**Background**
Tomato growers forecast their harvest from hand counts in a few rows. They want a self-driving carrier with a camera mast that runs on the heating pipes between the rows and photographs the fruit. People work nearby.

**Goals**
- Scout 2000 m² a day on both sides of each path. Paths are 1.6 m apart and open at one end.
- Take colour images with distance at least every 150 mm, by day or night. They cover fruit from 0.9 to 1.3 m above the floor.
- Let one person set the cameras at least 400 mm higher as the crop grows, without tools and with under 100 N of effort.
- Change rows unaided on a concrete path 3 m wide.
- Run 12 h on a charge at a mean 220 W, from a 24 V supply.

**Constraints**
- Pipes are 45 to 51 mm across, at 550 mm centres. A bow up to 51 mm high joins each pair and lies on the path.
- A guide line runs along the path. A floor magnet lies 335 mm right of each row's centre line.
- At most 800 mm wide, 2.2 m long, 2.0 m high with the mast down, and 550 kg.
- If it touches a person or trolley, it stops before its rigid body reaches them, also on wet pipes.
- A 250 N push at the top of the raised mast neither bends nor overturns it.
- Two people can push a dead robot away.
- Air reaches 35 °C and 90% humidity, with dripping water.
- On a trailer between sites, jolts can lift a part with a force equal to its weight.
- 25 robots a year. Works cost aim: €30,000 each, with no more than €5,000 of tooling in all.

## Design

## What the day's work asks

2000 m² at 1.6 m pitch is 1250 m of path, or 2500 m in and out. In 12 h that needs at least 0.06 m/s. Contact safety sets the upper limit, so I settle speed with the bumpers.

I design the mast for 300 N, a fifth above the brief. I take 480 kg all up, with 36% of it on the rear axle. Both are estimates until the first robot is weighed.

## Choices that shape the robot

| Question | Taken | Set aside |
|---|---|---|
| Changing rows | Two driven turn wheels and a castor, lowered on rockers | Skid steering: solid axles can't turn left and right wheels at different speeds. A central turning foot: it can't correct the heading while driving along the path |
| Seeing both sides | One head that swivels, facing one row going in and the other coming out | Two fixed heads: twice the cameras and flashes, though the robot must come back anyway |
| Mast height | By hand, with gas springs and an index plunger | A motor lift: cost for a setting that follows crop growth |
| Energy | Two 12 V, 159 Ah lead-acid traction batteries | Lithium: lighter, but dearer, and the mass limit leaves room |
| Covers | Laser-cut, folded steel | Moulded covers: their tools alone would break the tooling limit |

## Width comes from the pipes

Each axle carries rolls for the pipes and wheels for the floor. From the centre line outward: 275 mm to the pipe's centre, 25.5 to its edge, 2 of play, 17 of flange, 0.5 of gap and 40 of wheel. That makes 360 mm, so the robot is 720 mm wide.

The flanges run outside the pipes and so pass the bow. Rolls of 100 mm beside wheels of 200 mm have their treads 50 mm above the floor, so a 51 mm bow is a 1 mm step. Between the rolls nothing hangs below 55 mm. That also fixes the sprocket: with 13 teeth the chain's lowest point is at 59.5 mm, while 15 teeth would bring it to 54.5 mm, through the belly of its case.

Tyre wear lowers the belly and raises the step, so the floor tyres are changed at 198 mm. Worn by 1 mm all round, they leave 3 mm under the belly and make the bow a 2 mm step. At 2 mm of wear the climb would take 85 N·m of the drive's 92, and a friction of about 0.5 under the rear tyres.

## Speed comes from the bumpers

The scanner looks out at 605 mm and misses low objects, so the bumpers must guard every move ahead and back. They stand 25 mm ahead of the body and at least 19 mm ahead of its screw heads. At 0.10 m/s the robot needs about 3 mm to trip, 6 mm for 60 ms of delay, and 0.10²/(2 × 0.9) = 6 mm to brake on wet pipes at a friction of 0.3. Only the rear rolls brake; their 36% of the weight, less what braking shifts forward, gives the 0.9 m/s². That is 15 mm. At 0.12 m/s the same sum gives 18 mm, but below a friction of about 0.22 the screw heads could touch before the robot stops. At 0.10 m/s they stay clear down to about 0.13, so the controllers' limit must come down to that everywhere; the model still has 0.12. The rows then take 6.9 h.

## What each axis needs and has

| Axis | Needs | Has |
|---|---|---|
| Travel on pipes | 2% of 4.7 kN × 0.05 m = 5 N·m | 37 N·m |
| Front rolls onto the bow, floor tyres worn to 198 mm | 0.235 × 3.0 kN × 0.099 m = 70 N·m | 92 N·m peak |
| Lowering the turn wheels | (3.3 kN × 0.147 m + 1.4 kN × 0.313 m × 85/130) / 0.127 m = 6.1 kN | 10 kN |
| Turning | About 60 N·m of scrub and castor drag, an estimate | 2 × 21/0.08 × 0.261 = 137 N·m |
| Swivel | 3.4 kg·m² × 1.05 rad/s² = 3.6 N·m, plus ring friction | 28 N·m |
| Mast height | 284 N head − 240 N springs = 44 N | One hand |

At peak torque the chain pulls 92/0.0332 = 2.8 kN, an eighth of a 10B chain's breaking load. The 30 mm axles overhang their bearings by 140 mm to the wheel's middle: 1.5 kN × 140 mm / 2650 mm³ = 80 MPa, against about 250 MPa that C45 endures in rotating bending, roughly halved by the bearings' grub screws. The turn drives' own bearings are rated 3 kN and carry 1.7 kN each.

One actuator works both rockers through a tie bar. The turn wheels drop 70 mm and lift the floor wheels about 13 mm clear.

## A mast that slides and turns

The column is folded from 3 mm stainless steel, with two lips open to the front. An extrusion would need a die more than 400 mm wide for some 30 m a year. Four acetal blocks on the head grip the lips, 458 mm apart in height. With the head raised, 300 N at the top puts 300 × (2215 − 1075)/458 = 747 N on the upper pair. I estimate 110 MPa in the lips, and 170 MPa for a push at a corner, against a yield of 215 MPa.

The swivel is a crossed roller ring, 90 × 210 mm, driven 6:1 by a self-locking worm motor. It turns 100° each way. With so little turn, three cables can twist through its bore and rise to the head in a hanging loop, without slip rings.

## Made without tooling

| Pieces | Material | Process and what it asks |
|---|---|---|
| Frame rails, 60 × 120 × 4 | S235 | Sawn and welded; the ring's seat is milled afterwards |
| Deck, hoods, lids | DC01, 2 and 3 mm | Laser, folds; inner radius about the sheet's thickness |
| Rocker arms, cranks | S355 | Laser, welded; the cranks' eyes are reamed in line |
| Axles, drive rolls | C45 | Turned, keyways cut |
| Front rolls | PA6 | Turned |
| Column, mast case | Stainless 304 | Laser, folded in halves, TIG welded |
| Guide blocks; camera shelves | Acetal; 6061 | Milled from plate |
| Sensor holder, lens hoods, chain case | PA12 | Powder printed |
| Diffuser | Acrylic | Laser |

Motors, actuator, ring, pillow blocks, wheels, castor, cameras, scanner and controllers are bought.

## Power, water and cables

220 W at 24 V is 9.2 A, so 12 h take 110 Ah. At that rate the batteries give about 150 Ah. They gas on charge, so slots of 2 × 400 × 7 mm = 56 cm² open under the front lid's eaves; 12 cells need 28 × 0.05 × 12 × 3 = 50 cm² if the charge ends at 3 A. A clamp holds both down: a jolt of their own 726 N bends it to 120 MPa, of a yield of 235 MPa.

The rear hood holds the controls behind foam seals and a filtered fan. Motor cables and most signal cables run along the left rail, battery leads along the right. The stop button and bumpers drop the contactors and apply the brakes. The scanner only pauses the robot.

## Assembly and service

The frame is welded, machined and painted first. Swivel drive, bumpers, travel drive, rockers and axles follow, mostly from below. The wired control panel goes on before the welded body is lowered over it. Then come batteries, disc, column and camera head. The mast case lifts off for work on the cameras. Running gear is serviced from below, with the robot on stands.

## Check against the brief

| Target | Verdict |
|---|---|
| 2000 m² a day, both sides | 6.9 h of travel leaves 5 h for row changes; to be tested |
| Images every 150 mm, 0.9 to 1.3 m | Pulse every 100 mm; lenses at 0.80, 1.14 and 1.49 m. Overlap, distance, and exposure by day and night to be tested |
| Raise 400 mm, under 100 N | 450 mm, met; 44 N plus friction, to be tested |
| Row change on 3 m | Met for space: the turn sweeps 2.1 m across the path. Steering onto the pipes unaided, to be tested |
| 12 h at 220 W, 24 V | Met by calculation with new batteries: 73% of charge, of a permitted 80%. Aged below 110/0.8 = 138 Ah they miss it: how soon that comes has to be asked of their maker, or a larger size taken |
| Pipes, bow, magnets | Met by calculation until the floor tyres are worn to 198 mm: 2 mm flange play, sensors 335 mm off the centre line, and 4 mm under the belly, or 3 at that wear. The climb onto the bow then needs a friction of about 0.42 under the rear tyres, to be tested on a wet path. Two questions to the buyer are open. The sensors are on the robot's left as it faces into the row: if the magnets lie right in that view, the brackets must move to the other skirt. And the pipes must stand over 50 mm high in the row to lift the floor wheels, which 45 mm pipes lying on the floor don't |
| Size | Met as drawn: 720 × 1950 × 1765 mm. With side edges and soft bumpers it must stay within 800 mm and 2.2 m |
| Mass | 480 kg estimated; to be weighed |
| Stop on contact | Ahead and back: 15 of at least 19 mm on wet pipes at 0.10 m/s, to be tested. Low overhangs above the bumpers' 130 mm: missed, as they meet the nose or tail first. Both need soft safety bumpers from there to their tops, with gaps for the scanner, the sensors, and the tail's controls, door screws and air grilles; their depth and fixing have to be worked out. Sideways in a turn: missed, as the bumpers don't give that way. Both sides, bumper ends included, need safety edges that stop the turn, within the 40 mm a side that the width limit leaves; their depth has to be worked out |
| 250 N on the mast | Strength to be tested. On pipes, 300 N × 2.17 m = 650 N·m tips it, against about 1170 that hold it. At a corner the push also twists the swivel with 300 N × 0.23 m = 69 N·m, above its drive's peak of 56: the worm's holding strength has to be confirmed. On the turn wheels the margin is thin, but the floor wheels catch it after 13 mm |
| Pushing a dead robot | On pipes or floor wheels a knob frees the gearbox; about 95 N, to be tested. On the turn wheels with flat batteries: missed, as their brakes need power to open. They need a hand release that can be reached from outside; how its pull follows the moving rocker has to be worked out. The push that it takes to turn their gears and motors is then to be tested |
| Heat, drips, trailer | To be tested |
| Cost | Not costed. One head, hand lift, lead-acid batteries and tool-free processes serve it |

Weak spots: below a friction of about 0.13 the screw heads can touch before the robot stops; if wet pipes prove that slippery, the speed must drop further. In a turn nothing senses a sideways touch, and at rated torque the nose pushes with 137 N·m / 1.2 m = 114 N. Nothing scans backward. Climbing the bow needs more than rated torque for a moment. Flooded batteries need topping up.

Open points, which the model that follows doesn't show yet, are the 0.10 m/s limit, the soft bumpers, the side edges and the brakes' hand release: no robot is released without them.

design.py (build123d, millimetres) builds the pieces and their assembly, and ends with product, the parts list, where each made piece names the folder of its shop programs. Its other words: bodies: what moves as one, the first standing still; joins: how the copies of a body hold; joints: a tree, each at 0 in the pose drawn; stops: copies that meet at the end of a range; loops: pins that close a linkage; couples: gears, screws, belts and cables; rolls: how it runs on the floor; springs: their two ends; cables: drawn only; order: each copy with the way it comes from, and how far; show: about six seconds of the product at work; along: threaded on before the wire is fixed; yearly: how many are made in a year; spec: the ratings, loads, sizes and flows of such a product; drives: what moves each axis; tools: tool points with their payload. Part 1 of 6:

FILE: design.py
"""Greenhouse crop scouting robot: a pipe rail carrier with a swivelling camera mast.

x runs across, y backward from the nose plate, z up from the floor.
"""
import functools
import math

from build123d import *


UP, DOWN, LEFT, RIGHT, FORE, AFT = (0, 0, 1), (0, 0, -1), (-1, 0, 0), (1, 0, 0), (0, -1, 0), (0, 1, 0)
SIDES = (1, -1)
ON_BASE = (Align.CENTER, Align.CENTER, Align.MIN)
HANGING = (Align.CENTER, Align.CENTER, Align.MAX)
PITCH = {3: 0.5, 4: 0.7, 5: 0.8, 6: 1, 8: 1.25, 10: 1.5, 12: 1.75}
CLEAR = {3: 3.4, 4: 4.5, 5: 5.5, 6: 6.6, 8: 9, 10: 11, 12: 13.5}
RUN, PRESS = 0.05, 0.05  # running play, taken off each shaft; oversize of a pressed bush
CLINCH = {5: (6.4, 0.9, 8.7, 2), 8: (10.5, 1.4, 12.7, 5.5)}  # self-clinching nuts: hole, shank, body, height
WELD_NUT = {8: (14, 6.5), 12: (19, 10)}  # DIN 929: across flats, height
END_HOLE, AXLE_HOLE, PIVOT_HOLE = 20, 26, 22  # depth of the tapped holes in the ends of bars and shafts

# Body
LENGTH, WIDTH, HEIGHT = 1900, 720, 1765  # nose plate to tail plate; over the bumpers; mast down
SKIN, DECK_T = 2, 3
EDGE_BREAK, SMALL_HOLE = 0.3, 40  # large sheet's open cut edges are brushed to this chamfer, but for holes up to this size
DECK_Z, SKIRT_Z, SKIRT_X = 316, 85, 355
CHAMFER_X, CHAMFER_Z = 330, 261
NOSE_Z, NOTCH_Y = 135, 80  # the body's ends are cut back for the bumpers
ARCH_R = 132  # about each axle
PLUG_HOLE = 30  # in the left skirt: the rockers' shafts are drawn out through these
BROW, HOOD_FOOT_X, RIDGE, CREASE_Y = (122, 0, 721), 143, (205, 233, 760), 142
HOOD_BACK, HOOD_BACK_Y = (178, 660, 661), 750
SLOT_Z, SLOT_H, SLOT_Y, SLOT_R = 605, 30, 121, 12
NOSE_NOTCH_X, NOSE_NOTCH = -43, (44, 8)  # in the nose plate's lower edge
LID_EAVES, VENT_H, VENT_L = 3, 7, 400  # the batteries' gas leaves under both eaves, from the ridge back: 56 cm2, for a charge that ends at 3 A
REAR_PLAN = ((185, 1350), (210, 1686), (232, 1812))
REAR_BROW, SHOULDER_Z, CHEEK_TOP = (1427, 770), 800, (1745, 930)
CONSOLE_Y, CONSOLE_Z = 1722, 868
LOCK_IN, CATCH_W, CATCH_L, CATCH_T = 26, 60, 42, 6
LEDGE_W, LEDGE_T, LID_SEAL_W, DOOR_SEAL_W = 15, 3, 10, 20
LID_GAP, LEDGE_BACK = 1.5, 8  # behind the rear lid; its ledge runs on under the console's foot, which is welded to it from wall to wall
HOOK_X, HOOK_T, HOOK_ROOT, HOOK_NOSE, HOOK_DEPTH = 110, 4, 26, 11, 7  # two hooks under the ledge draw the lid's back edge onto its seal
NOSE_SCREWS = ((-122, 303), (122, 303), (0, 331))
BEZEL_Z, BEZEL_L, BEZEL_W, BEZEL_RIM, BEZEL_X, BEZEL_SCREW_X = 209, 72, 42, 6, 64, 134
HOLDER_T, EYE_DEPTH, EYE_SCREWS = 6, 24, 40
HANDLE_Y, HANDLE_Z, HANDLE_D = 1866, 906, 28
MAST_ROW_Y, BEACON_X, BEACON_NECK, ANTENNA_TOP = 1777, 110, 50, 1100
STOP_AT, BUTTONS_AT = (-115, MAST_ROW_Y), ((-45, 1822), (45, 1822))
DOOR_W, DOOR_Z, DOOR_LAP, DOOR_GAP, DOOR_PITCH = 380, 620, 24, 3, 240  # square service door in the tail
DOOR_ANGLE = (30, 20, 3)  # in this frame the door lies so deep that its grilles stay 7 mm inside the tail's face
FAN_Z, OUTLET_Z, FAN_HOLES, FAN_BORE, GRILLE_W, GRILLE_T, GRILLE_SEAT = 525, 715, 82.5, 88, 104, 8, 5  # the fan blows filtered air in
RECESS_W, RECESS_H, RECESS_T, RECESS_FLANGE, TAIL_SCREW_X = 228, 102, 3, 36, 134  # the switches in the tail are on the frame
CONTROLS_Z, CONTROLS_X, RELEASE_Z = BEZEL_Z, 70, 232  # main switch, charge socket and brake release

# Frame
RAIL_X, RAIL_W, RAIL_H, TUBE_WALL, TUBE_R = 200, 60, 120, 4, 6
ACCESS_D = 20  # through the rails, for a screw of the chain guard
FRAME_TOP = DECK_Z - DECK_T
RAIL_Z, RAIL_IN, RAIL_OUT = FRAME_TOP - RAIL_H, RAIL_X - RAIL_W / 2, RAIL_X + RAIL_W / 2
FRAME_END, PLATE_T, END_Z = 60, 8, 88
CROSS_Y, CROSS_W, CROSS_H = 710, 60, 40
CROSS_VENT = (0, -CROSS_H / 2, -130)
BED_T, FRONT_BED, REAR_BED = 12, (FRAME_END, 610), (1400, LENGTH - FRAME_END)
BED_Z = FRAME_TOP - BED_T
DECK_SCREWS = [(s * x, y) for x, y in ((140, 100), (140, 540), (150, 1460)) for s in SIDES]
HATCH = ((120, 1435), (120, 1480), (160, 1480), (190, 1510), (190, REAR_BED[1]))  # half of it; it passes over the controls with all their cables
GROMMET_D, FRONT_GROMMET, REAR_GROMMETS = 60, (-55, 560), ((-126, 1655), (-90, 1798), (90, 1798))
PEDESTAL_L, PEDESTAL_W, PEDESTAL_T = 204, 48, 6
TONGUE_W, TONGUE_L, TONGUE_T = 80, 118, 6
GUIDE_ANTENNA, GUIDE_SCREWS = (100, 200, 20), (85, 155)
PROBE_REACH, PROBE_UP, PROBE_T = 45, 30, 4  # a bracket holds its sensor this far from the rail, and this far above its face
MARKER_YS, MARKER_Z = (265, 1090), 32  # these see the floor magnet at each row: 47 mm away on the turn wheels, of an assured 57
MARKER_X, MARKER_UP, MARKER_REACH, MARKER_LAP = 335, 42, 35, 40  # they hang outside the pipes, on brackets inside the right skirt
PIPE_SENSOR_YS, PIPE_SENSOR_Z = (200, 1720), 62  # these see the left pipe 12 mm below them, and where it begins and ends
PROBE_L, FLAG_L = 60, 45  # barrels of the M30 and M12 sensors

# Axles
FRONT_AXLE_Y, REAR_AXLE_Y, WHEEL_D, WHEEL_W, TREAD_T = 624, 1476, 200, 40, 17
AXLE_Z, WHEEL_X = WHEEL_D / 2, WIDTH / 2 - WHEEL_W
CAP_D, CAP_T, CAP_SCREWS = 140, 4, 39
AXLE_D, SEAT_D, SEAT_L, HUB_L = 30, 25, 29.8, 30
KEY_W, KEY_H, KEY_DEPTH, KEY_RISE = 8, 7, 4, 3.3  # DIN 6885 A
WHEEL_KEY, ROLL_KEY, SPROCKET_KEY = 20, 40, 25
GAUGE, PIPE_D = 550, 51  # the rolls run on 45 to 51 mm heating pipes at 550 mm centres; a bow that lies on the path joins each pair
ROLL_D, FLANGE_D, FLANGE_W, TREAD_W, ROLL_HUB_D, ROLL_HUB_L = 100, 140, 17, 56, 62, 16  # a pipe on the path is a step of 1 mm
ROLL_SEAT_D = 88  # under the drive rolls' polyurethane treads, which grip on wet pipes
FLANGE_GAP = 2  # the flanges run outside the pipes, and so pass the bow
ROLL_X, ROLL_L = (GAUGE + PIPE_D) / 2 + FLANGE_GAP + FLANGE_W, FLANGE_W + TREAD_W + ROLL_HUB_L
BLOCK_H, BLOCK_BOLTS, BLOCK_FOOT, BLOCK_RING, BLOCK_GRUB, BLOCK_SHORT = 42.9, 121, 17, 39.7, 17.2, 15.9  # pillow block UCP206
SPACER_D, SPACER_WALL, SPACER_L = 38, 3.6, ROLL_X - ROLL_L - RAIL_X - BLOCK_SHORT  # a roll is held between this and its floor wheel's hub

# Travel drive: it is geared for the imaging speed, 0.12 m/s on the rolls, which the bumpers can stop
MOTOR_RPM, TURN_RATIO = 3000, 160
CHAIN_X, CHAIN_SLOPE, CHAIN_LINKS, AXLE_TEETH, MOTOR_TEETH = 60, 22, 42, 13, 13  # the axle's sprocket is small, and lifts the chain over the pipes' bow
CHAIN_PITCH, CHAIN_ROLLER, CHAIN_INNER, CHAIN_PLATE, CHAIN_HIGH = 15.875, 10.16, 9.65, 1.7, 14.7  # 10B-1
SPROCKET_T, SPROCKET_L, SPROCKET_HUB, SPROCKET_GRUB = 9.1, 30, 47, 15
WORM_X, WORM_PCD, WORM_PILOT, WORM_RATIO, BRACKET_T = 30, 85, 70, 120, 6
BRACKET_SLOTS, TENSION = [(x, s * 45) for x in (70, 100) for s in SIDES], 6
SHIFTER_X, SHIFTER_D, SHIFTER_ENDS, SHIFT, RELEASE_ROD_L, KNOB_THREAD = -16, 12, (30, 80), 12, 110, 12  # the knob in the tail pulls out the clutch
GUARD_WALL, GUARD_GAP, GUARD_SPAN, GUARD_EAR, GUARD_EAR_T, GUARD_LUG, GUARD_LUG_T = 2.5, 5, (-15, 32), 55, 10.5, 12, 6
GUARD_BELLY_Z = PIPE_D + 4  # the case is flat below, and passes over the pipes' bow

# Row change: two driven turn wheels and a castor, lowered on rockers
TURN_WHEEL_D, TURN_WHEEL_W, TURN_WHEEL_X, TURN_WHEEL_Y, TURN_WHEEL_Z = 160, 50, 236, 1171, 136
PIVOT_Z, TURN_PIVOT_Y, CASTOR_PIVOT_Y, PIVOT_D = 115, 1021, 115, 20
ROCKER_D, ROCKER_BORE, BUSH_D, BUSH_L, BUSH_FLANGE, BOSS_R = 44, 22, 23, 20, 1.5, 32
SIDE_PLAY = 1  # in welded forks
ROCKER_X = RAIL_OUT - BUSH_FLANGE - SIDE_PLAY
ARM_X, ARM_T, DRIVE_PCD, DRIVE_PILOT, DRIVE_NOSE = 208, 10, 68, 52, 26  # the drive's bearings reach out to the wheel's hub
CRANK, TIE_CRANK, PIN_D, EYE_R, STROKE, ACTUATOR_L = 130, 85, 12, 16, 60, 260
ACTUATOR_X, ACTUATOR_FORK, TIE_X, TIE_T, TIE_FORK = -60, 33, 110, 10, 11
CASTOR_REACH, CASTOR_RISE, CASTOR_ARM_X, CASTOR_HOLES = 275, 25, 55, (80, 60)  # the arms pass beside the front guidance antenna
CASTOR_D, CASTOR_H, CASTOR_TRAIL = 125, 155, 38
CRANK_LEAN = math.degrees(math.asin(STROKE / 2 / CRANK))  # the cranks swing this far each side of upright
CASTOR_LEAN = math.degrees(math.asin(STROKE / 2 * TIE_CRANK / CRANK ** 2))

# Bumpers: they give 30 mm, 25 of them ahead of the body and 19 ahead of its screw heads. From 0.12 m/s, the most that the robot ever runs, it stops in
# 3 mm to trip, 7 mm for 60 ms of delay, and 5 mm of braking on the floor. On wet pipes the drive rolls' treads, with 36% of the weight and a friction
# of 0.3, brake in 8 mm ahead and 6 mm backward: 18 and 16 mm in all. The 25 mm hold down to a friction of 0.15
BUMPER_Y, BUMPER_H, BUMPER_T, BUMPER_R, BUMPER_RETURN, BUMPER_DEPTH = -25, 45, 3, 12, 40, 16
BUMPER_TOP, BUMPER_SCREWS = SKIRT_Z + BUMPER_H, ((307, -11), (328, -11))
SWING_Y, SWING_Z, SWING, PAD_T, SWING_ARM_T, SWING_PIN = 88, 280, 9.5, 15, 8, 10
SWING_ARM_X, SWING_ARM_W, SWING_ARM_H = RAIL_OUT + PAD_T + 1, 22, 34
SHOE_L, SHOE_Y, SHOE_T = 86, (-20, 10), 6
TRIP_X, TRIP_Z, TRIP_Y, TRIP_GAP, EAR_X, EAR_H, TARGET_T = 274, 152, 70, 3, 290, 32, 4  # each switch sees its target until the bumper moves
STUD_X, STUD_Z, STUD_D, STUD_COLLAR, STUD_L, STEM_L, STUD_DROP = 190, 112.5, 16, 4, 44, 36, 9
SPRING_D, SPRING_WIRE, SPRING_COILS, SPRING_FREE = 22, 2, 10, 88
SPRING_L = FRAME_END - PLATE_T - BUMPER_Y - BUMPER_T - STUD_COLLAR

# Swivel
SWIVEL_Y, DISC_D, DISC_T, DISC_Z, SWIVEL_RANGE = 1050, 560, 8, 322, 100
DISC_TOP = DISC_Z + DISC_T
WELL_D, COLLAR_W, COLLAR_T = 360, 15, 4
RING_BORE, RING_D, RING_H, RING_RACE, RING_INNER_PCD, RING_OUTER_PCD, RING_SCREWS, RING_SINK = 90, 210, 25, 147.5, 112, 187, 12, 8.6
MODULE, GEAR_TEETH, PINION_TEETH, BACKLASH, GEAR_H, GEAR_BORE, SPIGOT = 2, 120, 20, 0.1, 12, 70, 4
RING_Z = DISC_Z - GEAR_H - RING_H
SWIVEL_BED, SWIVEL_BED_T, SEAT_BORE, REGISTER = (872, 1240), 15, 160, 4  # the ring's seat is milled after welding
SWIVEL_BED_TOP = RING_Z + REGISTER
SWIVEL_BED_Z = SWIVEL_BED_TOP - SWIVEL_BED_T
PINION_Y = SWIVEL_Y + MODULE * (GEAR_TEETH + PINION_TEETH) / 2
PINION_W, PINION_HUB_D, PINION_HUB_L, PINION_BORE, PINION_KEY, PINION_KEY_TOP = 11, 28, 22, 12, 4, 7.8
SWIVEL_MOTOR_HOLES, MOTOR_PLATE, MOTOR_PLATE_SCREWS = (50, 40), (124, 80, 6), ((-50, -22), (50, -22), (50, 28))
SWIVEL_PILOT, DOWEL_D, DOWEL_SEAT, DOWEL_L, DOWELS = 25, 6, 5.97, 20, ((50, 3), (-50, 3))  # these fix the gears' distance
DOG_R, DOG_L, DOG_W, DOG_H, DOG_HOLES, DOG_GAP, BUFFER_ANGLE, BUFFER_H, BUFFER_CORE = 150, 32, 24, 15, 16, 2.5, 110, 26, 14
COVER_FOOT, COVER_BROW, COVER_BACK = (178, 852), (870, 430), (210, 1185, 462)
COVER_SCREW_X, COVER_SCREW_UP, CLEAT_T, CLEAT_HOLES = 150, 38, 4, (100, 892)

# Mast
CASE_PLAN = ((200, 1149), (230, 1149), (230, 1215), (165, 1275), (70, 1318))  # half its section
COLUMN_PLAN, COLUMN_RADII = ((155, 1187), (212, 1187), (212, 1222), (160, 1268), (68, 1310)), (3, 3, 10, 10)
CASE_T, CASE_Z, COLUMN_T, COLUMN_TOP, FOOT_T = 1.5, 515, 3, 1555, 8
MITRE_FOOT, MITRE_W, BROW_FLANGE = 3.5, 24, 23
FOOT_TOE, FOOT_HEEL_X, FOOT_BORE = (90, 975), 150, 80  # the foot reaches forward to the slewing ring's screws
RIB_X, RIB_T, RIB_H, RIB_TOE, RIB_KNEE = 72, 6, 76, (985, 20), 1110  # 300 N on top of the raised head: 75 MPa at the foot, and 5 mm of sway
WEB_HOLE = (-26, 376)
DRAIN_D, DRAINS = 12, ((145, 1225), (0, 1280), (-145, 1225))  # each pocket of the foot drains through the disc, outside the deck's collar
FORMER_T, FORMER_ZS, FORMER_PLAN = 4, (1010, COLUMN_TOP - 4), ((183, 1187), (183, 1210), (145, 1243), (62, 1281))  # they hold the lips in line
COLUMN_TIE = (1205, 425, 16)
LIFT, LIFT_STEPS, OVERRUN, INDEX_X, INDEX_PIN, INDEX_TRAVEL = 450, 10, 2, 180, 10, 8
FACE_Z, FACE_W, FACE_H, FRAME_BAR, FRAME_WALL, FRAME_GAP = 1143, 396, 1188, 25, 2, 2
FRAME_SCREW_ZS, FRAME_SCREW_X, SLEEVE_D = [FACE_Z + k * 330 for k in (-1.5, -0.5, 0.5, 1.5)], 110, 8
BACK_Y, BACK_T, CASE_RAIL_W, CASE_RAIL_T = 1175, 4, 55, 4
DIFFUSER_T, STANDOFF_L, THICK_FOAM, THIN_FOAM, SQUEEZED = 4, 20, 4, 3, 0.7
SEAL_W, HOOD_SEAL_W = THICK_FOAM * SQUEEZED, THIN_FOAM * SQUEEZED
DIFFUSER_W, DIFFUSER_H = FACE_W - 2 * (FRAME_BAR + SEAL_W), FACE_H - 2 * (FRAME_BAR + SEAL_W)
DIFFUSER_SCREWS = [(s * 160, FACE_Z + k * 554) for k in (-1, 0, 1) for s in SIDES]
PANE_SEAT_D, PANE_SPIGOT_D, PANE_SPIGOT_L = 16, 8, 5  # the screws tighten on the posts' spigots, and only a sponge washer presses the pane
PANE_HOLE, PANE_SLIDE, PANE_WASHER, PANE_SPONGE = 10, 3, (4.3, 16, 1.5), 1.5  # the pane may grow 1 mm to each side and 2.5 to each end
WINDOW_ZS, WINDOW_W, WINDOW_H, STEREO = [FACE_Z + k * 345 for k in (-1, 0, 1)], 78, 36, 42
CAMERA, CAMERA_L, CAMERA_Y, LENS_D, LENS_L, CAMERA_HOLES = 29, 42, 1192, 28, 38, (10, 32)
C_MOUNT = 25.4  # the lenses' thread, 1"-32 UN
O_RING, O_RING_GROOVE = (27, 3), (32.8, 4)  # squeezed 20% on the lens
SHELF_W, SHELF_L, SHELF_T, SHELF_STEP, SHELF_SCREW, SHELF_TAP = 90, 60, 13, 1, (36, -20), 14
FOOT_BAR_H, FOOT_BAR_T, FOOT_BAR_Z, FOOT_BAR_SCREWS = 30, 16, 532, (-145, -50, 50, 145)
POST_X, POST_W, POST_H = 125, 40, 25
GUIDE_X, GUIDE_W, GUIDE_T, GUIDE_H, GUIDE_PLAY, GUIDE_BOLT = 120, 50, 20, 40, 0.4, (16, 10)
GUIDE_ZS = (625, COLUMN_TOP - GUIDE_H // 2 - LIFT - OVERRUN)  # 300 N on top of the head: 110 MPa in the lips, 170 if it is pushed at a corner
GUIDE_NUT = (20, 36, 4)
REST_W, REST_T = 14, 6  # the lower guides land on a rest behind each lip
LIFT_STOP_PLAN, LIFT_STOP_T = ((152, 1190), (207, 1190), (207, 1219), (181, 1241), (152, 1212)), 4  # the upper guides meet these on the column's top
LIFT_STOP_HOLES = ((196, 1200), (182, 1227))
STRUT_AT, STRUT_L, STRUT_BRACKET = (98, 1228), 570, (36, 62, 6)  # a gas spring each side, rod down: 240 to 310 N under a head of 280 N
STRIP_W, STRIP_L, STRIP_X, STRIP_ZS, STRIP_HOLES = 30, 400, 66, (FACE_Z - 260, FACE_Z + 260), (-190, -63, 63, 190)
BOARD_T, BOARD_R, BOARD_RISE = 1.6, 2, 10
TRIGGER_BOARD, TRIGGER_AT, SWITCH_AT, SWITCH_HOLES, SWITCH_PORTS = (90, 140), (0, 1320), (0, 970), 160, (34, 32)

# Supply and controls
BATTERY, BATTERY_Y, BATTERY_CASE, TRAY_LIP, CLAMP_RODS = (170, 345, 285), 325, 265, 22, (140, 510)
BATTERY_PLAY, BATTERY_PAD, CLAMP_T, CLAMP_ROD_L, WIRE_WAY = THIN_FOAM * SQUEEZED, (200, 10), 6, 310, (65, 390)
BATTERY_Z, CELLS, CELL_PITCH = DECK_Z + SKIN, 6, 55
FUSE_AT, FUSE_HOLES = (70, 575), 90
SCANNER_Y, SCANNER_Z, SCANNER_W, SCANNER_T, SCANNER_HOLES, LINER_POSTS, LINER_POST_L = 45, 535, 60, 4, 40, 46, 50
PANEL_Y, PANEL_W, PANEL_TOP, PANEL_T, PANEL_SCREWS = 1700, 310, 785, 4, [(x, 1733) for x in (-125, 0, 125)]
DIN_ZS, DIN_L, DIN_SCREWS = (625, 475), 286, 270  # top-hat rail, EN 60715, 35 x 7.5
CONTROLLERS, CONTROLLER_HOLES = ((-70, 700), (70, 700), (-70, 550)), (100, 104)
CONTROL_BOARD, CONTROL_BOARD_AT = (130, 120), (72, 550)
CONTROL_PLUGS = {  # sockets on the boards: the middle of each
    **{name: (13 * k - 45.5, -48) for k, name in enumerate(("nose 1", "nose 2", "nose 3", "marker 1", "marker 2", "swivel 1", "swivel 2", "swivel 3"))},
    **{name: (13 * k - 45.5, 48) for k, name in enumerate(("safety", "start", "rails", "beacon", "fan", "trigger"))},
    **{name: (-56, 16 * k - 24) for k, name in enumerate(("front guidance", "rear guidance", "computer", "drives"))}, "supply": (42, 48)}
TRIGGER_PLUGS = {**{f"flash {k + 1}": (15 * k - 22.5, 56) for k in range(4)}, **{f"cameras {k + 1}": (36, 16 * k - 6) for k in range(3)},
                 "supply": (-20, -58), "switch": (-34, -12)}
STRIP_PLUG = (0, -176)
COMPUTER_Y, COMPUTER, COMPUTER_PORTS, MOUNTS, MOUNT_H = 1560, (250, 140, 75), (32, 42), (276, 100), 20
CONTROLLER_BOX, SWITCH_T = (124, 86, 36), 32
MODULES = {  # on the rails: width, height, depth
    "Safety controller": (45, 100, 90), "Contactor": (45, 80, 85), "Converter": (40, 100, 90), "Wi-Fi router": (45, 100, 80), "Circuit breakers": (54, 80, 70),
    "Terminal block": (100, 60, 48)}

# Cable ways
LOOM_Z, LOOM_PITCH, LOOM_TOP, LEAD_AT = 196, 8.4, 425, (146, 212)  # the loom runs along the left rail, the battery leads along the right
HANGER_T, HANGER_TOP, LOOM_HANGERS, LEAD_HANGERS = 2, 250, (330, 660, 1124, 1400), (380, 790, 1124, 1360)
LEAD_HOLE, PLATE_HOLE, GROMMET_BORES = 35, 25, {GROMMET_D: 56, 35: 28, 25: 22}
CLIP_D, CLIP_AXIS, CLIP_HOLE, CLIP_T, CLIP_BAR_T = 13, 8.8, 14, 1.8, 6  # clips for three cables
LOOP_X, LOOP_Z, RISER_Z = 45, 635, 480  # the loop hangs from the back of the column to the back plate


# ---------------------------------------------------------------- placing and sheet metal

def at(point, axis=UP, x_dir=None):
    """A place at point, with its z along axis."""
    return Location(Plane(origin=point, z_dir=axis, x_dir=x_dir or (AFT if abs(Vector(axis).X) > 0.9 else RIGHT)))


def swung(y, z, angle=0, x=0):
    """A place in a side view: its z points along +x, and its x is turned up from +y by angle."""
    return at((x, y, z), RIGHT) * Rot(0, 0, angle)


def spot(place, *point):
    return tuple((place * Pos(*point)).position)


def corners(width, length):
    return [(a * width / 2, b * length / 2) for b in SIDES for a in SIDES]


def both_halves(points):
    """A symmetric outline from its +x half, which runs away from the middle line and back."""
    return [*points, *[(-x, y) for x, y in reversed(points)]]


def through(a, b, c):
    """The plane through three points, facing the side from which they run anticlockwise."""
    return Plane(origin=a, x_dir=Vector(b) - Vector(a), z_dir=(Vector(b) - Vector(a)).cross(Vector(c) - Vector(a)))


def across(a, b):
    """The plane that runs across the robot through two (y, z) points, facing left of the way from a to b."""
    return Plane(origin=(0, *a), x_dir=RIGHT, z_dir=(0, a[1] - b[1], b[0] - a[0]))


def upright(a, b):
    """The upright plane through two (x, y) points, facing right of the way from a to b."""
    return through((*a, 0), (*b, 0), (*a, 1))


def limit(point, way):
    return Plane(origin=point, z_dir=way)


def twin(plane):
    """The plane's mirror image on the other side of the robot."""
    flip = lambda v: (-v.X, v.Y, v.Z)
    return Plane(origin=flip(plane.origin), x_dir=flip(plane.x_dir), z_dir=flip(plane.z_dir))


def pair(plane):
    return [plane, twin(plane)]


def meeting(a, b, c):
    """The point that three planes share."""
    n, d = [p.z_dir for p in (a, b, c)], [p.z_dir.dot(p.origin) for p in (a, b, c)]
    return (n[1].cross(n[2]) * d[0] + n[2].cross(n[0]) * d[1] + n[0].cross(n[1]) * d[2]) / n[0].dot(n[1].cross(n[2]))


def clipped(outline, point, way):
    """What is left of a flat outline behind a plane."""
    kept = []
    for p, q in zip(outline, outline[1:] + outline[:1]):
        a, b = (p - point).dot(way), (q - point).dot(way)
        if a <= 1e-7:
            kept.append(p)
        if min(a, b) < -1e-7 and max(a, b) > 1e-7:
            kept.append(p + (q - p) * (a / (a - b)))
    return kept


def facet(plane, t, limits):
    """The outline of a sheet that lies behind plane, cut back square until it is behind all the limits."""
    outline = [plane.from_local_coords((x, y, 0)) for x, y in both_halves([(4000, -4000), (4000, 4000)])]
    for edge in limits:
        outline = clipped(outline, edge.origin - edge.z_dir * max(0, -t * plane.z_dir.dot(edge.z_dir)), edge.z_dir)
    return outline


def folded(t, faces, bends=()):
    """A folded sheet with an inner radius of t. faces: (outside plane, limits); bends: (face, face, 1 outward or -1 hollow)."""
    outlines, folds = [facet(plane, t, limits) for plane, limits in faces], []
    for i, j, sense in bends:
        a, b = faces[i][0], faces[j][0]
        axis, depth = a.z_dir.cross(b.z_dir).normalized(), -2 * t if sense > 0 else t
        centre = meeting(a.offset(depth), b.offset(depth), limit((0, 0, 0), axis))
        ways = axis.cross(a.z_dir) * sense, b.z_dir.cross(axis) * sense
        for k, way in zip((i, j), ways):
            outlines[k] = clipped(outlines[k], centre, way)
        folds.append((i, j, centre, axis, ways, depth))
    solids = [Solid.extrude(Face(Wire.make_polygon(outline)), plane.z_dir * -t) for outline, (plane, _) in zip(outlines, faces)]
    for i, j, centre, axis, ways, depth in folds:
        spans = [[p.dot(axis) for p in outlines[k] if abs((p - centre).dot(way)) < 1e-5] for k, way in zip((i, j), ways)]
        low, high, out = max(map(min, spans)), min(map(max, spans)), faces[i][0].z_dir
        edge = [centre + axis * s - out * (depth + d) for s, d in ((low, 0), (high, 0), (high, t), (low, t))]
        solids.append(Solid.revolve(Face(Wire.make_polygon(edge)), out.get_angle(faces[j][0].z_dir), Axis(centre, axis)))
    return solids[0].fuse(*solids[1:], tol=1e-4) if bends else solids[0]


def bent(points, t, radius=None, plane=Plane.XY):
    """The section of a strip whose outside follows the points, turning left at each; radius is the inner one, or one for each bend."""
    radii = radius if isinstance(radius, tuple) else [radius or t] * (len(points) - 2)
    with BuildSketch(plane) as section:
        with BuildLine():
            FilletPolyline(*points, radius=[r + t for r in radii])
            inside = [Vector(p) for p in points]
            normals = [(q - p).normalized().rotate(Axis.Z, 90) for p, q in zip(inside, inside[1:])]
            inside = [p + (m + n) * (t / (1 + m.dot(n))) for p, m, n in zip(inside, normals[:1] + normals, normals + normals[-1:])]
            FilletPolyline(*inside, radius=radii)
            Line(points[0], inside[0])
            Line(points[-1], inside[-1])
        make_face()
    return section.sketch


def break_edges(sheet, size, where=lambda middle: True):
    """Chamfers the cut edges of the flat or folded sheet that is being built. With a size of 0 it stays as the laser leaves it."""
    if not size:
        return
    sharing, skin = {}, []
    for face in sheet.faces():
        for edge in face.edges():
            sharing.setdefault(edge, []).append(face)
    for _ in SIDES:  # each side runs on from its largest face, round the bends
        skin.append(max((f for f in sheet.faces() if f not in skin), key=lambda f: f.area))
        for face in skin:
            skin += [f for e in face.edges() for f in sharing[e] if f not in skin and f.normal_at(e @ 0.5).dot(face.normal_at(e @ 0.5)) > 0.9999]
    rim = [e for e, faces in sharing.items() if (faces[0] in skin) != (faces[-1] in skin)]
    chamfer([e for e in rim if where(e @ 0.5) and not (e.is_closed and e.length < math.pi * SMALL_HOLE)], size)


def lever(near, length, far):
    """Two round ends, joined by their tangents."""
    lean = math.degrees(math.acos((near - far) / length))
    (ax, ay), (bx, by) = polar(near, lean), polar(far, lean)
    with BuildSketch() as outline:
        with BuildLine():
            ThreePointArc((ax, ay), (-near, 0), (ax, -ay))
            Line((ax, -ay), (length + bx, -by))
            ThreePointArc((length + bx, -by), (length + far, 0), (length + bx, by))
            Line((length + bx, by), (ax, ay))
        make_face()
    return outline.sketch


def turned(points):
    """Half the section of a round piece, from (radius, z) points, to be revolved about z."""
    with BuildSketch(Plane.XZ) as section:
        Polygon(*points, align=None)
    return section.sketch


def holes(d, points):
    """Round holes in the sketch that is being drawn."""
    with Locations(*points):
        Circle(d / 2, mode=Mode.SUBTRACT)


def drill(d, places, depth):
    """Holes in the part that is being built, each down its place's z."""
    with Locations(*places):
        Cylinder(d / 2, depth, align=HANGING, mode=Mode.SUBTRACT)


def rod(d, place, length, mode=Mode.ADD):
    with Locations(place):
        Cylinder(d / 2, length, align=ON_BASE, mode=mode)


def block(xs, ys, zs, mode=Mode.ADD):
    with Locations((sum(xs) / 2, sum(ys) / 2, sum(zs) / 2)):
        Box(*(abs(b - a) for a, b in (xs, ys, zs)), mode=mode)


def about(size):
    return -size / 2, size / 2


def tooth_gap(teeth):
    """The gap between two involute teeth of 20 degrees, on +x."""
    pitch, pressure = MODULE * teeth / 2, math.radians(20)
    base, root, tip = pitch * math.cos(pressure), pitch - 1.25 * MODULE, pitch + MODULE + 0.2
    involute = lambda r: math.tan(math.acos(min(1, base / r))) - math.acos(min(1, base / r))
    flank = lambda r, less=0: polar(r, math.degrees((math.pi * MODULE + 2 * BACKLASH) / (4 * pitch) + involute(r) - involute(pitch) - less / r))
    start = max(base, root + 0.35 * MODULE)
    foot = [flank(root, 0.28 * MODULE), flank(root + 0.1 * MODULE, 0.12 * MODULE), flank(start)]
    face = [flank(start), flank((start + tip) / 2), flank(tip)]
    with BuildSketch() as gap:
        with BuildLine():
            for s in SIDES:
                ThreePointArc(*[(x, s * y) for x, y in foot])
                ThreePointArc(*[(x, s * y) for x, y in face])
            for x, y in (foot[0], face[-1]):
                Line((x, y), (x, -y))
        make_face()
    return gap.sketch


# ---------------------------------------------------------------- the faces of the hoods

ON_DECK, NOSE, TAIL = limit((0, 0, DECK_Z), DOWN), at((0, 0, 0), FORE), at((0, LENGTH, 0), AFT)
FACE = Plane(NOSE)
CHEEK = through((HOOD_FOOT_X, 0, DECK_Z), RIDGE, BROW)
CREASE_FOOT = meeting(CHEEK, ON_DECK, limit((0, CREASE_Y, 0), AFT))
FLANK = through(CREASE_FOOT, HOOD_BACK, RIDGE)
CREASE = limit(RIDGE, FLANK.z_dir - CHEEK.z_dir)
BACK = across(HOOD_BACK[1:], (HOOD_BACK_Y, DECK_Z))
ROOFS = across(BROW[1:], RIDGE[1:]), across(RIDGE[1:], HOOD_BACK[1:])
UNDER_LID = [roof.offset(-SKIN) for roof in ROOFS]
REAR_FRONT = across((REAR_PLAN[0][1], DECK_Z), REAR_BROW)
SHOULDER = (REAR_PLAN[1][1], SHOULDER_Z)
REAR_ROOF = across(REAR_BROW, SHOULDER)
LID_END = limit((0, SHOULDER[0] - LID_GAP, 0), AFT)
REAR_FLANKS = [upright(a, b) for a, b in zip(REAR_PLAN, (*REAR_PLAN[1:], (REAR_PLAN[2][0], LENGTH)))]
TOWER_X, INSIDE_TAIL = REAR_PLAN[2][0], Plane(TAIL).offset(-SKIN)
COVER_FRONT = across((COVER_FOOT[1], DISC_TOP), COVER_BROW)
COVER_TOP, COVER_FLANK = across(COVER_BROW, COVER_BACK[1:]), upright(COVER_FOOT, COVER_BACK[:2])


def catch_place(roof, wall):
    """Under a lid, against a wall: y points away from the wall."""
    lean = roof.z_dir.dot(wall.z_dir)
    inward = (roof.z_dir * lean - wall.z_dir).normalized()
    corner = meeting(roof.offset(-SKIN), wall.offset(-SKIN + (SKIN * lean ** 2 if lean > 0 else CATCH_T * lean)), Plane.YZ)
    return at(corner, roof.z_dir, inward.cross(roof.z_dir))


CATCHES = [catch_place(ROOFS[0], FACE), catch_place(ROOFS[1], BACK), catch_place(REAR_ROOF, REAR_FRONT)]
LOCKS = [place * Pos(0, LOCK_IN, SKIN) for place in CATCHES]
BEZELS = [NOSE * Pos(x, BEZEL_Z) * Rot(0, 0, turn) for x, turn in ((-BEZEL_X, 0), (0, 90), (BEZEL_X, 0))]
LEDGE = REAR_ROOF.offset(-SKIN - HOOD_SEAL_W)
HOOKS = [at(meeting(REAR_ROOF.offset(-SKIN), LID_END.offset(-LEDGE_W), limit((s * HOOK_X, 0, 0), RIGHT)), RIGHT, REAR_ROOF.y_dir) for s in SIDES]
DOOR_FRAME_W, DOOR_FRAME_Y = DOOR_W + 2 * (DOOR_GAP + DOOR_ANGLE[2]), LENGTH - SKIN - DOOR_ANGLE[1]
DOOR_FRAME_HOLES = [(s * DOOR_PITCH / 2, (DOOR_FRAME_W - DOOR_W + DOOR_LAP) / 2) for s in SIDES]
DOOR_HOLES = [p for a in SIDES for b in SIDES for p in ((a * DOOR_PITCH / 2, b * (DOOR_W - DOOR_LAP) / 2), (a * (DOOR_W - DOOR_LAP) / 2, b * DOOR_PITCH / 2))]
DOOR_VENTS = [(0, z - DOOR_Z) for z in (FAN_Z, OUTLET_Z)]
TAIL_SCREWS = [at((s * TAIL_SCREW_X, LENGTH, CONTROLS_Z), AFT) for s in SIDES]
HANDLE_SCREWS = [at((s * TOWER_X, HANDLE_Y, HANDLE_Z), (s, 0, 0)) for s in SIDES]
COVER_SCREWS = [Location(COVER_FRONT) * Pos(s * COVER_SCREW_X, COVER_SCREW_UP) for s in SIDES]
ARCHES = [at((s * SKIRT_X, y, AXLE_Z), (s, 0, 0), DOWN) for y in (FRONT_AXLE_Y, REAR_AXLE_Y) for s in SIDES]
PLUGS = [at((-SKIRT_X, y, PIVOT_Z), LEFT) for y in (TURN_PIVOT_Y, CASTOR_PIVOT_Y)]
BODY_END = [(SKIRT_X, NOSE_Z), (SKIRT_X, CHAMFER_Z), (CHAMFER_X, DECK_Z)]


# ---------------------------------------------------------------- sizes and hole patterns that follow from the others

def pitch_radius(teeth):
    return CHAIN_PITCH / 2 / math.sin(math.pi / teeth)


def chain_layout():
    """The sprockets' distance, the slope of the runs, and the runs' length in pitches."""
    span = 240
    for _ in range(20):
        slope = math.asin((pitch_radius(AXLE_TEETH) - pitch_radius(MOTOR_TEETH)) / span)
        run = (CHAIN_LINKS - AXLE_TEETH * (0.5 + slope / math.pi) - MOTOR_TEETH * (0.5 - slope / math.pi)) / 2
        span = run * CHAIN_PITCH / math.cos(slope)
    return span, math.degrees(slope), run


def circle_of(count, diameter, start):
    return [polar(diameter / 2, start + k * 360 / count) for k in range(count)]


def board_holes(size):
    return corners(size[0] - 10, size[1] - 10)


def shifted(points, by):
    return [(x + by[0], y + by[1]) for x, y in points]


CHAIN_SPAN, CHAIN_TAPER, CHAIN_RUN = chain_layout()
CHAIN_PLANE = swung(REAR_AXLE_Y, AXLE_Z, CHAIN_SLOPE, CHAIN_X)
WORM_Y, WORM_Z = spot(CHAIN_PLANE, CHAIN_SPAN, 0, 0)[1:]
WORM_HOLES, DRIVE_HOLES = circle_of(4, WORM_PCD, 45), circle_of(4, DRIVE_PCD, 45)
GUARD_RADII = [pitch_radius(teeth) + CHAIN_HIGH / 2 + GUARD_GAP + GUARD_WALL for teeth in (AXLE_TEETH, MOTOR_TEETH)]
GUARD_FOOT, GUARD_LUGS = WORM_X + BRACKET_T - CHAIN_X, (-TENSION - GUARD_RADII[0] - GUARD_LUG / 2, CHAIN_SPAN + GUARD_RADII[1] + GUARD_LUG / 2)
GUARD_SCREWS = [CHAIN_PLANE * Pos(CHAIN_SPAN, s * GUARD_EAR, GUARD_FOOT + GUARD_EAR_T) for s in SIDES]
ACCESS = (round(GUARD_SCREWS[0].position.Z) - RAIL_Z - RAIL_H / 2, LENGTH / 2 - round(GUARD_SCREWS[0].position.Y))
RECESS_Y = LENGTH - FRAME_END + PLATE_T + RECESS_T
MAIN_SWITCH, CHARGE_SOCKET, BRAKE_RELEASE, ROD_HOLE = [at((x, RECESS_Y, z), AFT) for x, z in (
    (CONTROLS_X, CONTROLS_Z), (-CONTROLS_X, CONTROLS_Z), (SHIFTER_X, RELEASE_Z), (SHIFTER_X, WORM_Z))]
CAP_HOLES = [(0, s * CAP_SCREWS / 2) for s in SIDES]

TURN_ROCKER, CASTOR_ROCKER = swung(TURN_PIVOT_Y, PIVOT_Z), swung(CASTOR_PIVOT_Y, PIVOT_Z)
ARM_L = math.hypot(TURN_WHEEL_Y - TURN_PIVOT_Y, TURN_WHEEL_Z - PIVOT_Z)
TURN_ARM = TURN_ROCKER * Rot(0, 0, math.degrees(math.asin((TURN_WHEEL_Z - PIVOT_Z) / ARM_L)))
TURN_CRANK, CASTOR_CRANK = TURN_ROCKER * Rot(0, 0, 90 + CRANK_LEAN), CASTOR_ROCKER * Rot(0, 0, 90 + CASTOR_LEAN)
CASTOR_ARM = CASTOR_ROCKER * Rot(0, 0, 2 * CASTOR_LEAN)
CASTOR_SEAT = CASTOR_ARM * at((CASTOR_REACH, CASTOR_RISE, 0), AFT)
ROD_PIN, TIE_FRONT, TIE_REAR = spot(TURN_CRANK, CRANK, 0, 0)[1:], spot(CASTOR_CRANK, CRANK, 0, 0)[1:], spot(TURN_CRANK, TIE_CRANK, 0, 0)[1:]
ACTUATOR_PIN, TIE_L = (ROD_PIN[0] - ACTUATOR_L, ROD_PIN[1]), math.dist(TIE_FRONT, TIE_REAR)

RING_OUTER, RING_INNER = circle_of(RING_SCREWS, RING_OUTER_PCD, 15), circle_of(RING_SCREWS, RING_INNER_PCD, 15)
BUFFER_POINTS = [polar(DOG_R, s * BUFFER_ANGLE - 90) for s in SIDES]
SWIVEL_SENSORS = [polar(DOG_R, angle) for angle in (0, -90, 180)]
DOG_SCREWS = [(0, SWIVEL_Y - DOG_R + s * DOG_HOLES / 2) for s in SIDES]
CLEAT_SCREWS = [(s * CLEAT_HOLES[0], CLEAT_HOLES[1]) for s in SIDES]
SWITCH_SCREWS = shifted([(0, s * SWITCH_HOLES / 2) for s in SIDES], SWITCH_AT)
TRIGGER_POSTS = shifted(board_holes(TRIGGER_BOARD), TRIGGER_AT)

LIP_X, LIP_Y = COLUMN_PLAN[0]
COLUMN_Z, CASE_X, CASE_Y, CASE_TOP = DISC_TOP + FOOT_T, CASE_PLAN[1][0], CASE_PLAN[0][1], HEIGHT - CASE_T
BEHIND_Y, FRAME_X, FACE_TOP, STRUT_Z = BACK_Y + BACK_T, (FACE_W - FRAME_BAR) / 2, FACE_Z + FACE_H / 2, COLUMN_Z + STRUT_L
TIE_SCREWS = [at((s * COLUMN_PLAN[1][0], *COLUMN_TIE[:2]), (s, 0, 0)) for s in SIDES]
CASE_SCREWS = [at((s * CASE_X, BACK_Y - FOOT_BAR_T / 2, FOOT_BAR_Z), (s, 0, 0)) for s in SIDES]
LENS_POINTS = [(s * STEREO / 2, z) for z in WINDOW_ZS for s in SIDES]
STILE_SCREWS = [(s * FRAME_X, z) for z in FRAME_SCREW_ZS for s in SIDES]
TRANSOM_SCREWS = shifted(corners(2 * FRAME_SCREW_X, FACE_H - FRAME_BAR), (0, FACE_Z))
SHELF_SCREWS = [(s * SHELF_SCREW[0], z + SHELF_SCREW[1]) for z in WINDOW_ZS for s in SIDES]
GUIDE_BOLTS = [p for z in GUIDE_ZS for p in shifted(corners(2 * (GUIDE_X + GUIDE_BOLT[0]), 2 * GUIDE_BOLT[1]), (0, z))]
STRUTS, STRUT_HOLES = [(s * STRUT_AT[0], STRUT_AT[1]) for s in SIDES], (32, 56)
STRUT_SCREWS = [(x, STRUT_Z + z) for x, _ in STRUTS for z in STRUT_HOLES]
BROW_Z = FACE_TOP + FRAME_GAP
MITRE = [(CASE_PLAN[0][0], BROW_Z + MITRE_FOOT), (CASE_PLAN[0][0] + MITRE_W, CASE_TOP)]
STRIPS, STRIP_GROMMETS = [(s * STRIP_X, z) for z in STRIP_ZS for s in SIDES], [(s * STRIP_X, FACE_Z) for s in SIDES]
STRIP_SCREWS = [(x, z + y) for x, z in STRIPS for y in STRIP_HOLES]
CLIP_SCREW, CLIP_BAR_Y = (LOOP_X - CLIP_HOLE, LOOP_Z), COLUMN_PLAN[-1][1] - COLUMN_T - CLIP_BAR_T

FUSE_SCREWS = shifted([(s * FUSE_HOLES / 2, 0) for s in SIDES], FUSE_AT)
MOUNT_POINTS = shifted(corners(*MOUNTS), (0, COMPUTER_Y))
PANEL_FRONT, PANEL_BACK = at((0, PANEL_Y, 0), FORE), at((0, PANEL_Y + PANEL_T, 0), AFT, LEFT)
CONTROLLER_SCREWS = [p for centre in CONTROLLERS for p in shifted(corners(*CONTROLLER_HOLES), centre)]
RAIL_SCREWS = [(s * DIN_SCREWS / 2, z) for z in DIN_ZS for s in SIDES]
CONTROL_BOARD_PLACE = PANEL_FRONT * Pos(*CONTROL_BOARD_AT, BOARD_RISE)


# ---------------------------------------------------------------- body

def make_deck(edge=EDGE_BREAK):
    with BuildPart() as deck:
        extrude(bent(both_halves([(SKIRT_X, SKIRT_Z), *BODY_END[1:]]), DECK_T, 4, Plane.XZ.offset(-SKIN)), LENGTH - 2 * SKIN, AFT)
        with BuildSketch(Plane.YZ):
            with Locations((0, SKIRT_Z), (LENGTH, SKIRT_Z)):
                RectangleRounded(2 * NOTCH_Y, 2 * (NOSE_Z - SKIRT_Z), 8)
        extrude(amount=WIDTH, both=True, mode=Mode.SUBTRACT)
        break_edges(deck, edge)
        drill(2 * ARCH_R, ARCHES, DECK_T)
        if edge:
            with Locations(*ARCHES, *[arch * at((0, 0, -DECK_T), DOWN) for arch in ARCHES]):
                Cone(ARCH_R, ARCH_R + edge, edge, align=HANGING, mode=Mode.SUBTRACT)
        drill(PLUG_HOLE, PLUGS, DECK_T)
        with BuildSketch(Plane.XY.offset(FRAME_TOP)) as openings:  # under the hoods and the disc
            Polygon(*both_halves(HATCH), align=None)
            fillet(openings.vertices(), 10)
            RectangleRounded(272, 100, 6)
            for d, points in ((WELL_D, [(0, SWIVEL_Y)]), (GROMMET_D + 18, [FRONT_GROMMET]), (11, DECK_SCREWS), (11, [(0, y) for y in CLAMP_RODS]), (8, FUSE_SCREWS)):
                with Locations(*points):
                    Circle(d / 2)
        extrude(amount=DECK_T, mode=Mode.SUBTRACT)
    return deck.part


def make_nose_plate(edge=EDGE_BREAK):
    with BuildPart() as plate:
        with BuildSketch(Plane.XZ) as outline:
            Polygon(*both_halves(BODY_END), align=None)
            fillet(outline.vertices(), 7)
            with Locations((NOSE_NOTCH_X, NOSE_Z)):
                RectangleRounded(NOSE_NOTCH[0], 2 * NOSE_NOTCH[1], 3, mode=Mode.SUBTRACT)
            with Locations(*[Pos(x, BEZEL_Z) * Rot(0, 0, turn) for x, turn in ((-BEZEL_X, 0), (0, 90), (BEZEL_X, 0))]):
                RectangleRounded(BEZEL_L + 1, BEZEL_W + 1, 3, mode=Mode.SUBTRACT)
            holes(CLEAR[8], [*NOSE_SCREWS[:2], *[(s * BEZEL_SCREW_X, BEZEL_Z) for s in SIDES]])
        extrude(amount=-SKIN)
        break_edges(plate, edge)
    return plate.part


def make_tail_plate(edge=EDGE_BREAK):
    with BuildPart() as plate:
        with BuildSketch(Plane.XZ.offset(-LENGTH)) as outline:
            Polygon(*both_halves([*BODY_END, (TOWER_X, DECK_Z), (TOWER_X, CONSOLE_Z)]), align=None)
            fillet([v for v in outline.vertices() if abs(v.X) > TOWER_X + 1], 7)
            with Locations((0, DOOR_Z)):
                Rectangle(DOOR_W + 2 * DOOR_GAP, DOOR_W + 2 * DOOR_GAP, mode=Mode.SUBTRACT)
            with Locations((0, CONTROLS_Z)):
                RectangleRounded(RECESS_W - 2 * RECESS_T, RECESS_H - 2 * RECESS_T, 8, mode=Mode.SUBTRACT)
        extrude(amount=SKIN)
        drill(11, TAIL_SCREWS, SKIN)
        break_edges(plate, edge)
    return plate.part


def face_and_cheeks(*limits):
    cheeks = [(cheek, [crease, *limits]) for cheek, crease in zip(pair(CHEEK), pair(CREASE))]
    return folded(SKIN, [(FACE, limits), *cheeks], [(0, 1, 1), (0, 2, 1)])


def scanner_slot():
    """The room of the slot; its round ends stand square to the cheeks."""
    end = meeting(CHEEK, limit((0, SLOT_Y, 0), AFT), limit((0, 0, SLOT_Z), UP))
    with BuildPart() as slot:
        with BuildSketch(Plane(end, Vector(UP).cross(CHEEK.z_dir), Vector(CHEEK.z_dir.X, CHEEK.z_dir.Y))):
            RectangleRounded(2 * SLOT_Y, SLOT_H, SLOT_R, align=(Align.MAX, Align.CENTER))
        extrude(amount=10, both=True)
        block((0, end.X), (-10, 10), (SLOT_Z - SLOT_H / 2, SLOT_Z + SLOT_H / 2))
        mirror(about=Plane.YZ)
    return slot.part


def make_hood_brow(edge=EDGE_BREAK):  # welded to the face behind the slot, and dressed
    with BuildPart() as brow:
        add(face_and_cheeks(limit((0, 0, SLOT_Z), DOWN), *UNDER_LID))
        add(scanner_slot(), mode=Mode.SUBTRACT)
        break_edges(brow, edge, lambda p: p.Z < BROW[2] - 2 * SKIN)  # below the lid
    return brow.part

def make_hood_face(edge=EDGE_BREAK):
    with BuildPart() as face:
        add(face_and_cheeks(ON_DECK, limit((0, 0, SLOT_Z), UP)))
        add(scanner_slot(), mode=Mode.SUBTRACT)
        drill(CLEAR[8], [NOSE * Pos(*NOSE_SCREWS[2])], SKIN)
        break_edges(face, edge, lambda p: p.Z > DECK_Z + SKIN)  # above the deck
    return face.part


def make_hood_side(edge=EDGE_BREAK):
    outline = facet(FLANK, SKIN, [limit(RIDGE, -CREASE.z_dir), ON_DECK, BACK, *UNDER_LID])
    sill = UNDER_LID[1].offset(-VENT_H)
    vent = facet(FLANK, 0, [limit(sill.origin, -sill.z_dir), limit(Vector(RIDGE) + sill.y_dir * VENT_L, sill.y_dir)])
    with BuildPart() as side:
        with BuildSketch():
            for points, mode in ((outline, Mode.ADD), (vent, Mode.SUBTRACT)):
                Polygon(*[tuple(FLANK.to_local_coords(p))[:2] for p in points], align=None, mode=mode)
        extrude(amount=SKIN / 2, both=True)
        break_edges(side, edge)
    return side.part


def make_hood_back(edge=EDGE_BREAK):
    with BuildPart() as back:
        add(folded(SKIN, [(BACK, [ON_DECK, UNDER_LID[1], *pair(FLANK.offset(-SKIN))])]))
        break_edges(back, edge)
    return back.part


def make_front_lid(edge=EDGE_BREAK):
    front, cheek, flank, back = [wall.offset(LID_EAVES) for wall in (FACE, CHEEK, FLANK, BACK)]
    ends = pair(limit((RIDGE[0] + SKIN, 0, 0), RIGHT))  # the bend ends square
    with BuildPart() as lid:
        add(folded(SKIN, [(ROOFS[0], [front, *pair(cheek), *ends]), (ROOFS[1], [back, *pair(flank), *ends])], [(0, 1, 1)]))
        drill(CLEAR[8], LOCKS[:2], SKIN)
        break_edges(lid, edge)
    return lid.part


@functools.cache
def make_rear_side_right(edge=EDGE_BREAK):
    top = limit((0, *CHEEK_TOP), UP)
    limits = [[ON_DECK, REAR_FRONT, REAR_ROOF.offset(-SKIN)], [ON_DECK, top, across(SHOULDER, CHEEK_TOP)], [ON_DECK, top, INSIDE_TAIL]]
    with BuildPart() as side:
        add(folded(SKIN, list(zip(REAR_FLANKS, limits)), [(0, 1, -1), (1, 2, 1)]))
        drill(CLEAR[6], HANDLE_SCREWS[:1], SKIN)
        break_edges(side, edge, lambda p: p.Z > SHOULDER_Z + 2 * SKIN or p.Y > HANDLE_Y or p.Y < REAR_BROW[0])  # the cheek, and the back and front edges
    return side.part


def make_rear_side_left(edge=EDGE_BREAK):
    with BuildPart() as side:
        add(make_rear_side_right(edge))
        mirror(about=Plane.YZ, mode=Mode.REPLACE)
    return side.part


def make_rear_hood_front(edge=EDGE_BREAK):
    with BuildPart() as front:
        add(folded(SKIN, [(REAR_FRONT, [ON_DECK, REAR_ROOF.offset(-SKIN), *pair(REAR_FLANKS[0].offset(-SKIN))])]))
        break_edges(front, edge)
    return front.part


def make_rear_lid(edge=EDGE_BREAK):
    outline = [REAR_ROOF.to_local_coords(p) for p in facet(REAR_ROOF, SKIN, [REAR_FRONT, *pair(REAR_FLANKS[0]), LID_END])]
    with BuildPart() as lid:
        with BuildSketch(REAR_ROOF):
            Polygon(*[(p.X, p.Y) for p in outline], align=None)
        extrude(amount=-SKIN)
        drill(CLEAR[8], LOCKS[2:], SKIN)
        break_edges(lid, edge)
    return lid.part


def make_lid_hook():  # welded under the rear lid; its ramp slides under the ledge
    under = -HOOD_SEAL_W - LEDGE_T
    with BuildPart() as hook:
        with BuildSketch():
            Polygon((-HOOK_ROOT, 0), (-HOOK_ROOT, under - HOOK_DEPTH), (HOOK_NOSE, under - HOOK_DEPTH), (HOOK_NOSE, under - 2), (HOOK_NOSE - 7, under),
                    (-2, under), (-2, 0), align=None)
        extrude(amount=HOOK_T / 2, both=True)
    return hook.part


def lid_rim(top, t, width, play=0, back=0):
    """A band round the inside of the rear hood's mouth, from one side of the catch to the other; back carries it on behind the lid."""
    walls = [REAR_FRONT.offset(-SKIN), *pair(REAR_FLANKS[0].offset(-SKIN))]
    with BuildPart() as rim:
        with BuildSketch(top):
            for inset, end, mode in ((0, back, Mode.ADD), (width, -width, Mode.SUBTRACT)):
                limits = [*[wall.offset(-inset) for wall in walls], LID_END.offset(end)]
                Polygon(*[tuple(top.to_local_coords(p))[:2] for p in facet(top, t, limits)], align=None, mode=mode)
            Rectangle(CATCH_W + 2 * play, 2 * CATCH_L, mode=Mode.SUBTRACT)
        extrude(amount=-t)
    return rim.part


def make_lid_ledge():
    return lid_rim(LEDGE, LEDGE_T, LEDGE_W, SIDE_PLAY, LEDGE_BACK)


def make_console():  # its foot stands on the ledge, outside the lid's seal, so that what runs down it leaves over the lid
    walls = [wall for flank in REAR_FLANKS[1:] for wall in pair(flank.offset(-SKIN))]
    on_ledge = limit(LEDGE.origin, -LEDGE.z_dir)
    slope = across((SHOULDER[0] + 1, SHOULDER_Z), (CONSOLE_Y, CONSOLE_Z))
    with BuildPart() as console:
        add(folded(SKIN, [(limit((0, 0, CONSOLE_Z), UP), [INSIDE_TAIL, *walls]), (slope, [on_ledge, *walls])], [(0, 1, 1)]))
        drill(22.3, [(*p, CONSOLE_Z) for p in (STOP_AT, *BUTTONS_AT, (BEACON_X, MAST_ROW_Y))], SKIN)
        drill(16.3, [(0, MAST_ROW_Y, CONSOLE_Z)], SKIN)
    return console.part


def make_lid_catch():
    with BuildPart() as catch:
        with BuildSketch() as outline:
            Rectangle(CATCH_W, CATCH_L, align=(Align.CENTER, Align.MIN))
            fillet(outline.vertices().group_by(Axis.Y)[-1], 12)
            holes(6, [(0, LOCK_IN)])
        extrude(amount=-CATCH_T)
    return catch.part


def make_deck_collar():  # keeps water out of the swivel's well
    with BuildPart() as collar:
        with BuildSketch():
            Circle(WELL_D / 2 + COLLAR_W)
            Circle(WELL_D / 2, mode=Mode.SUBTRACT)
        extrude(amount=COLLAR_T)
    return collar.part
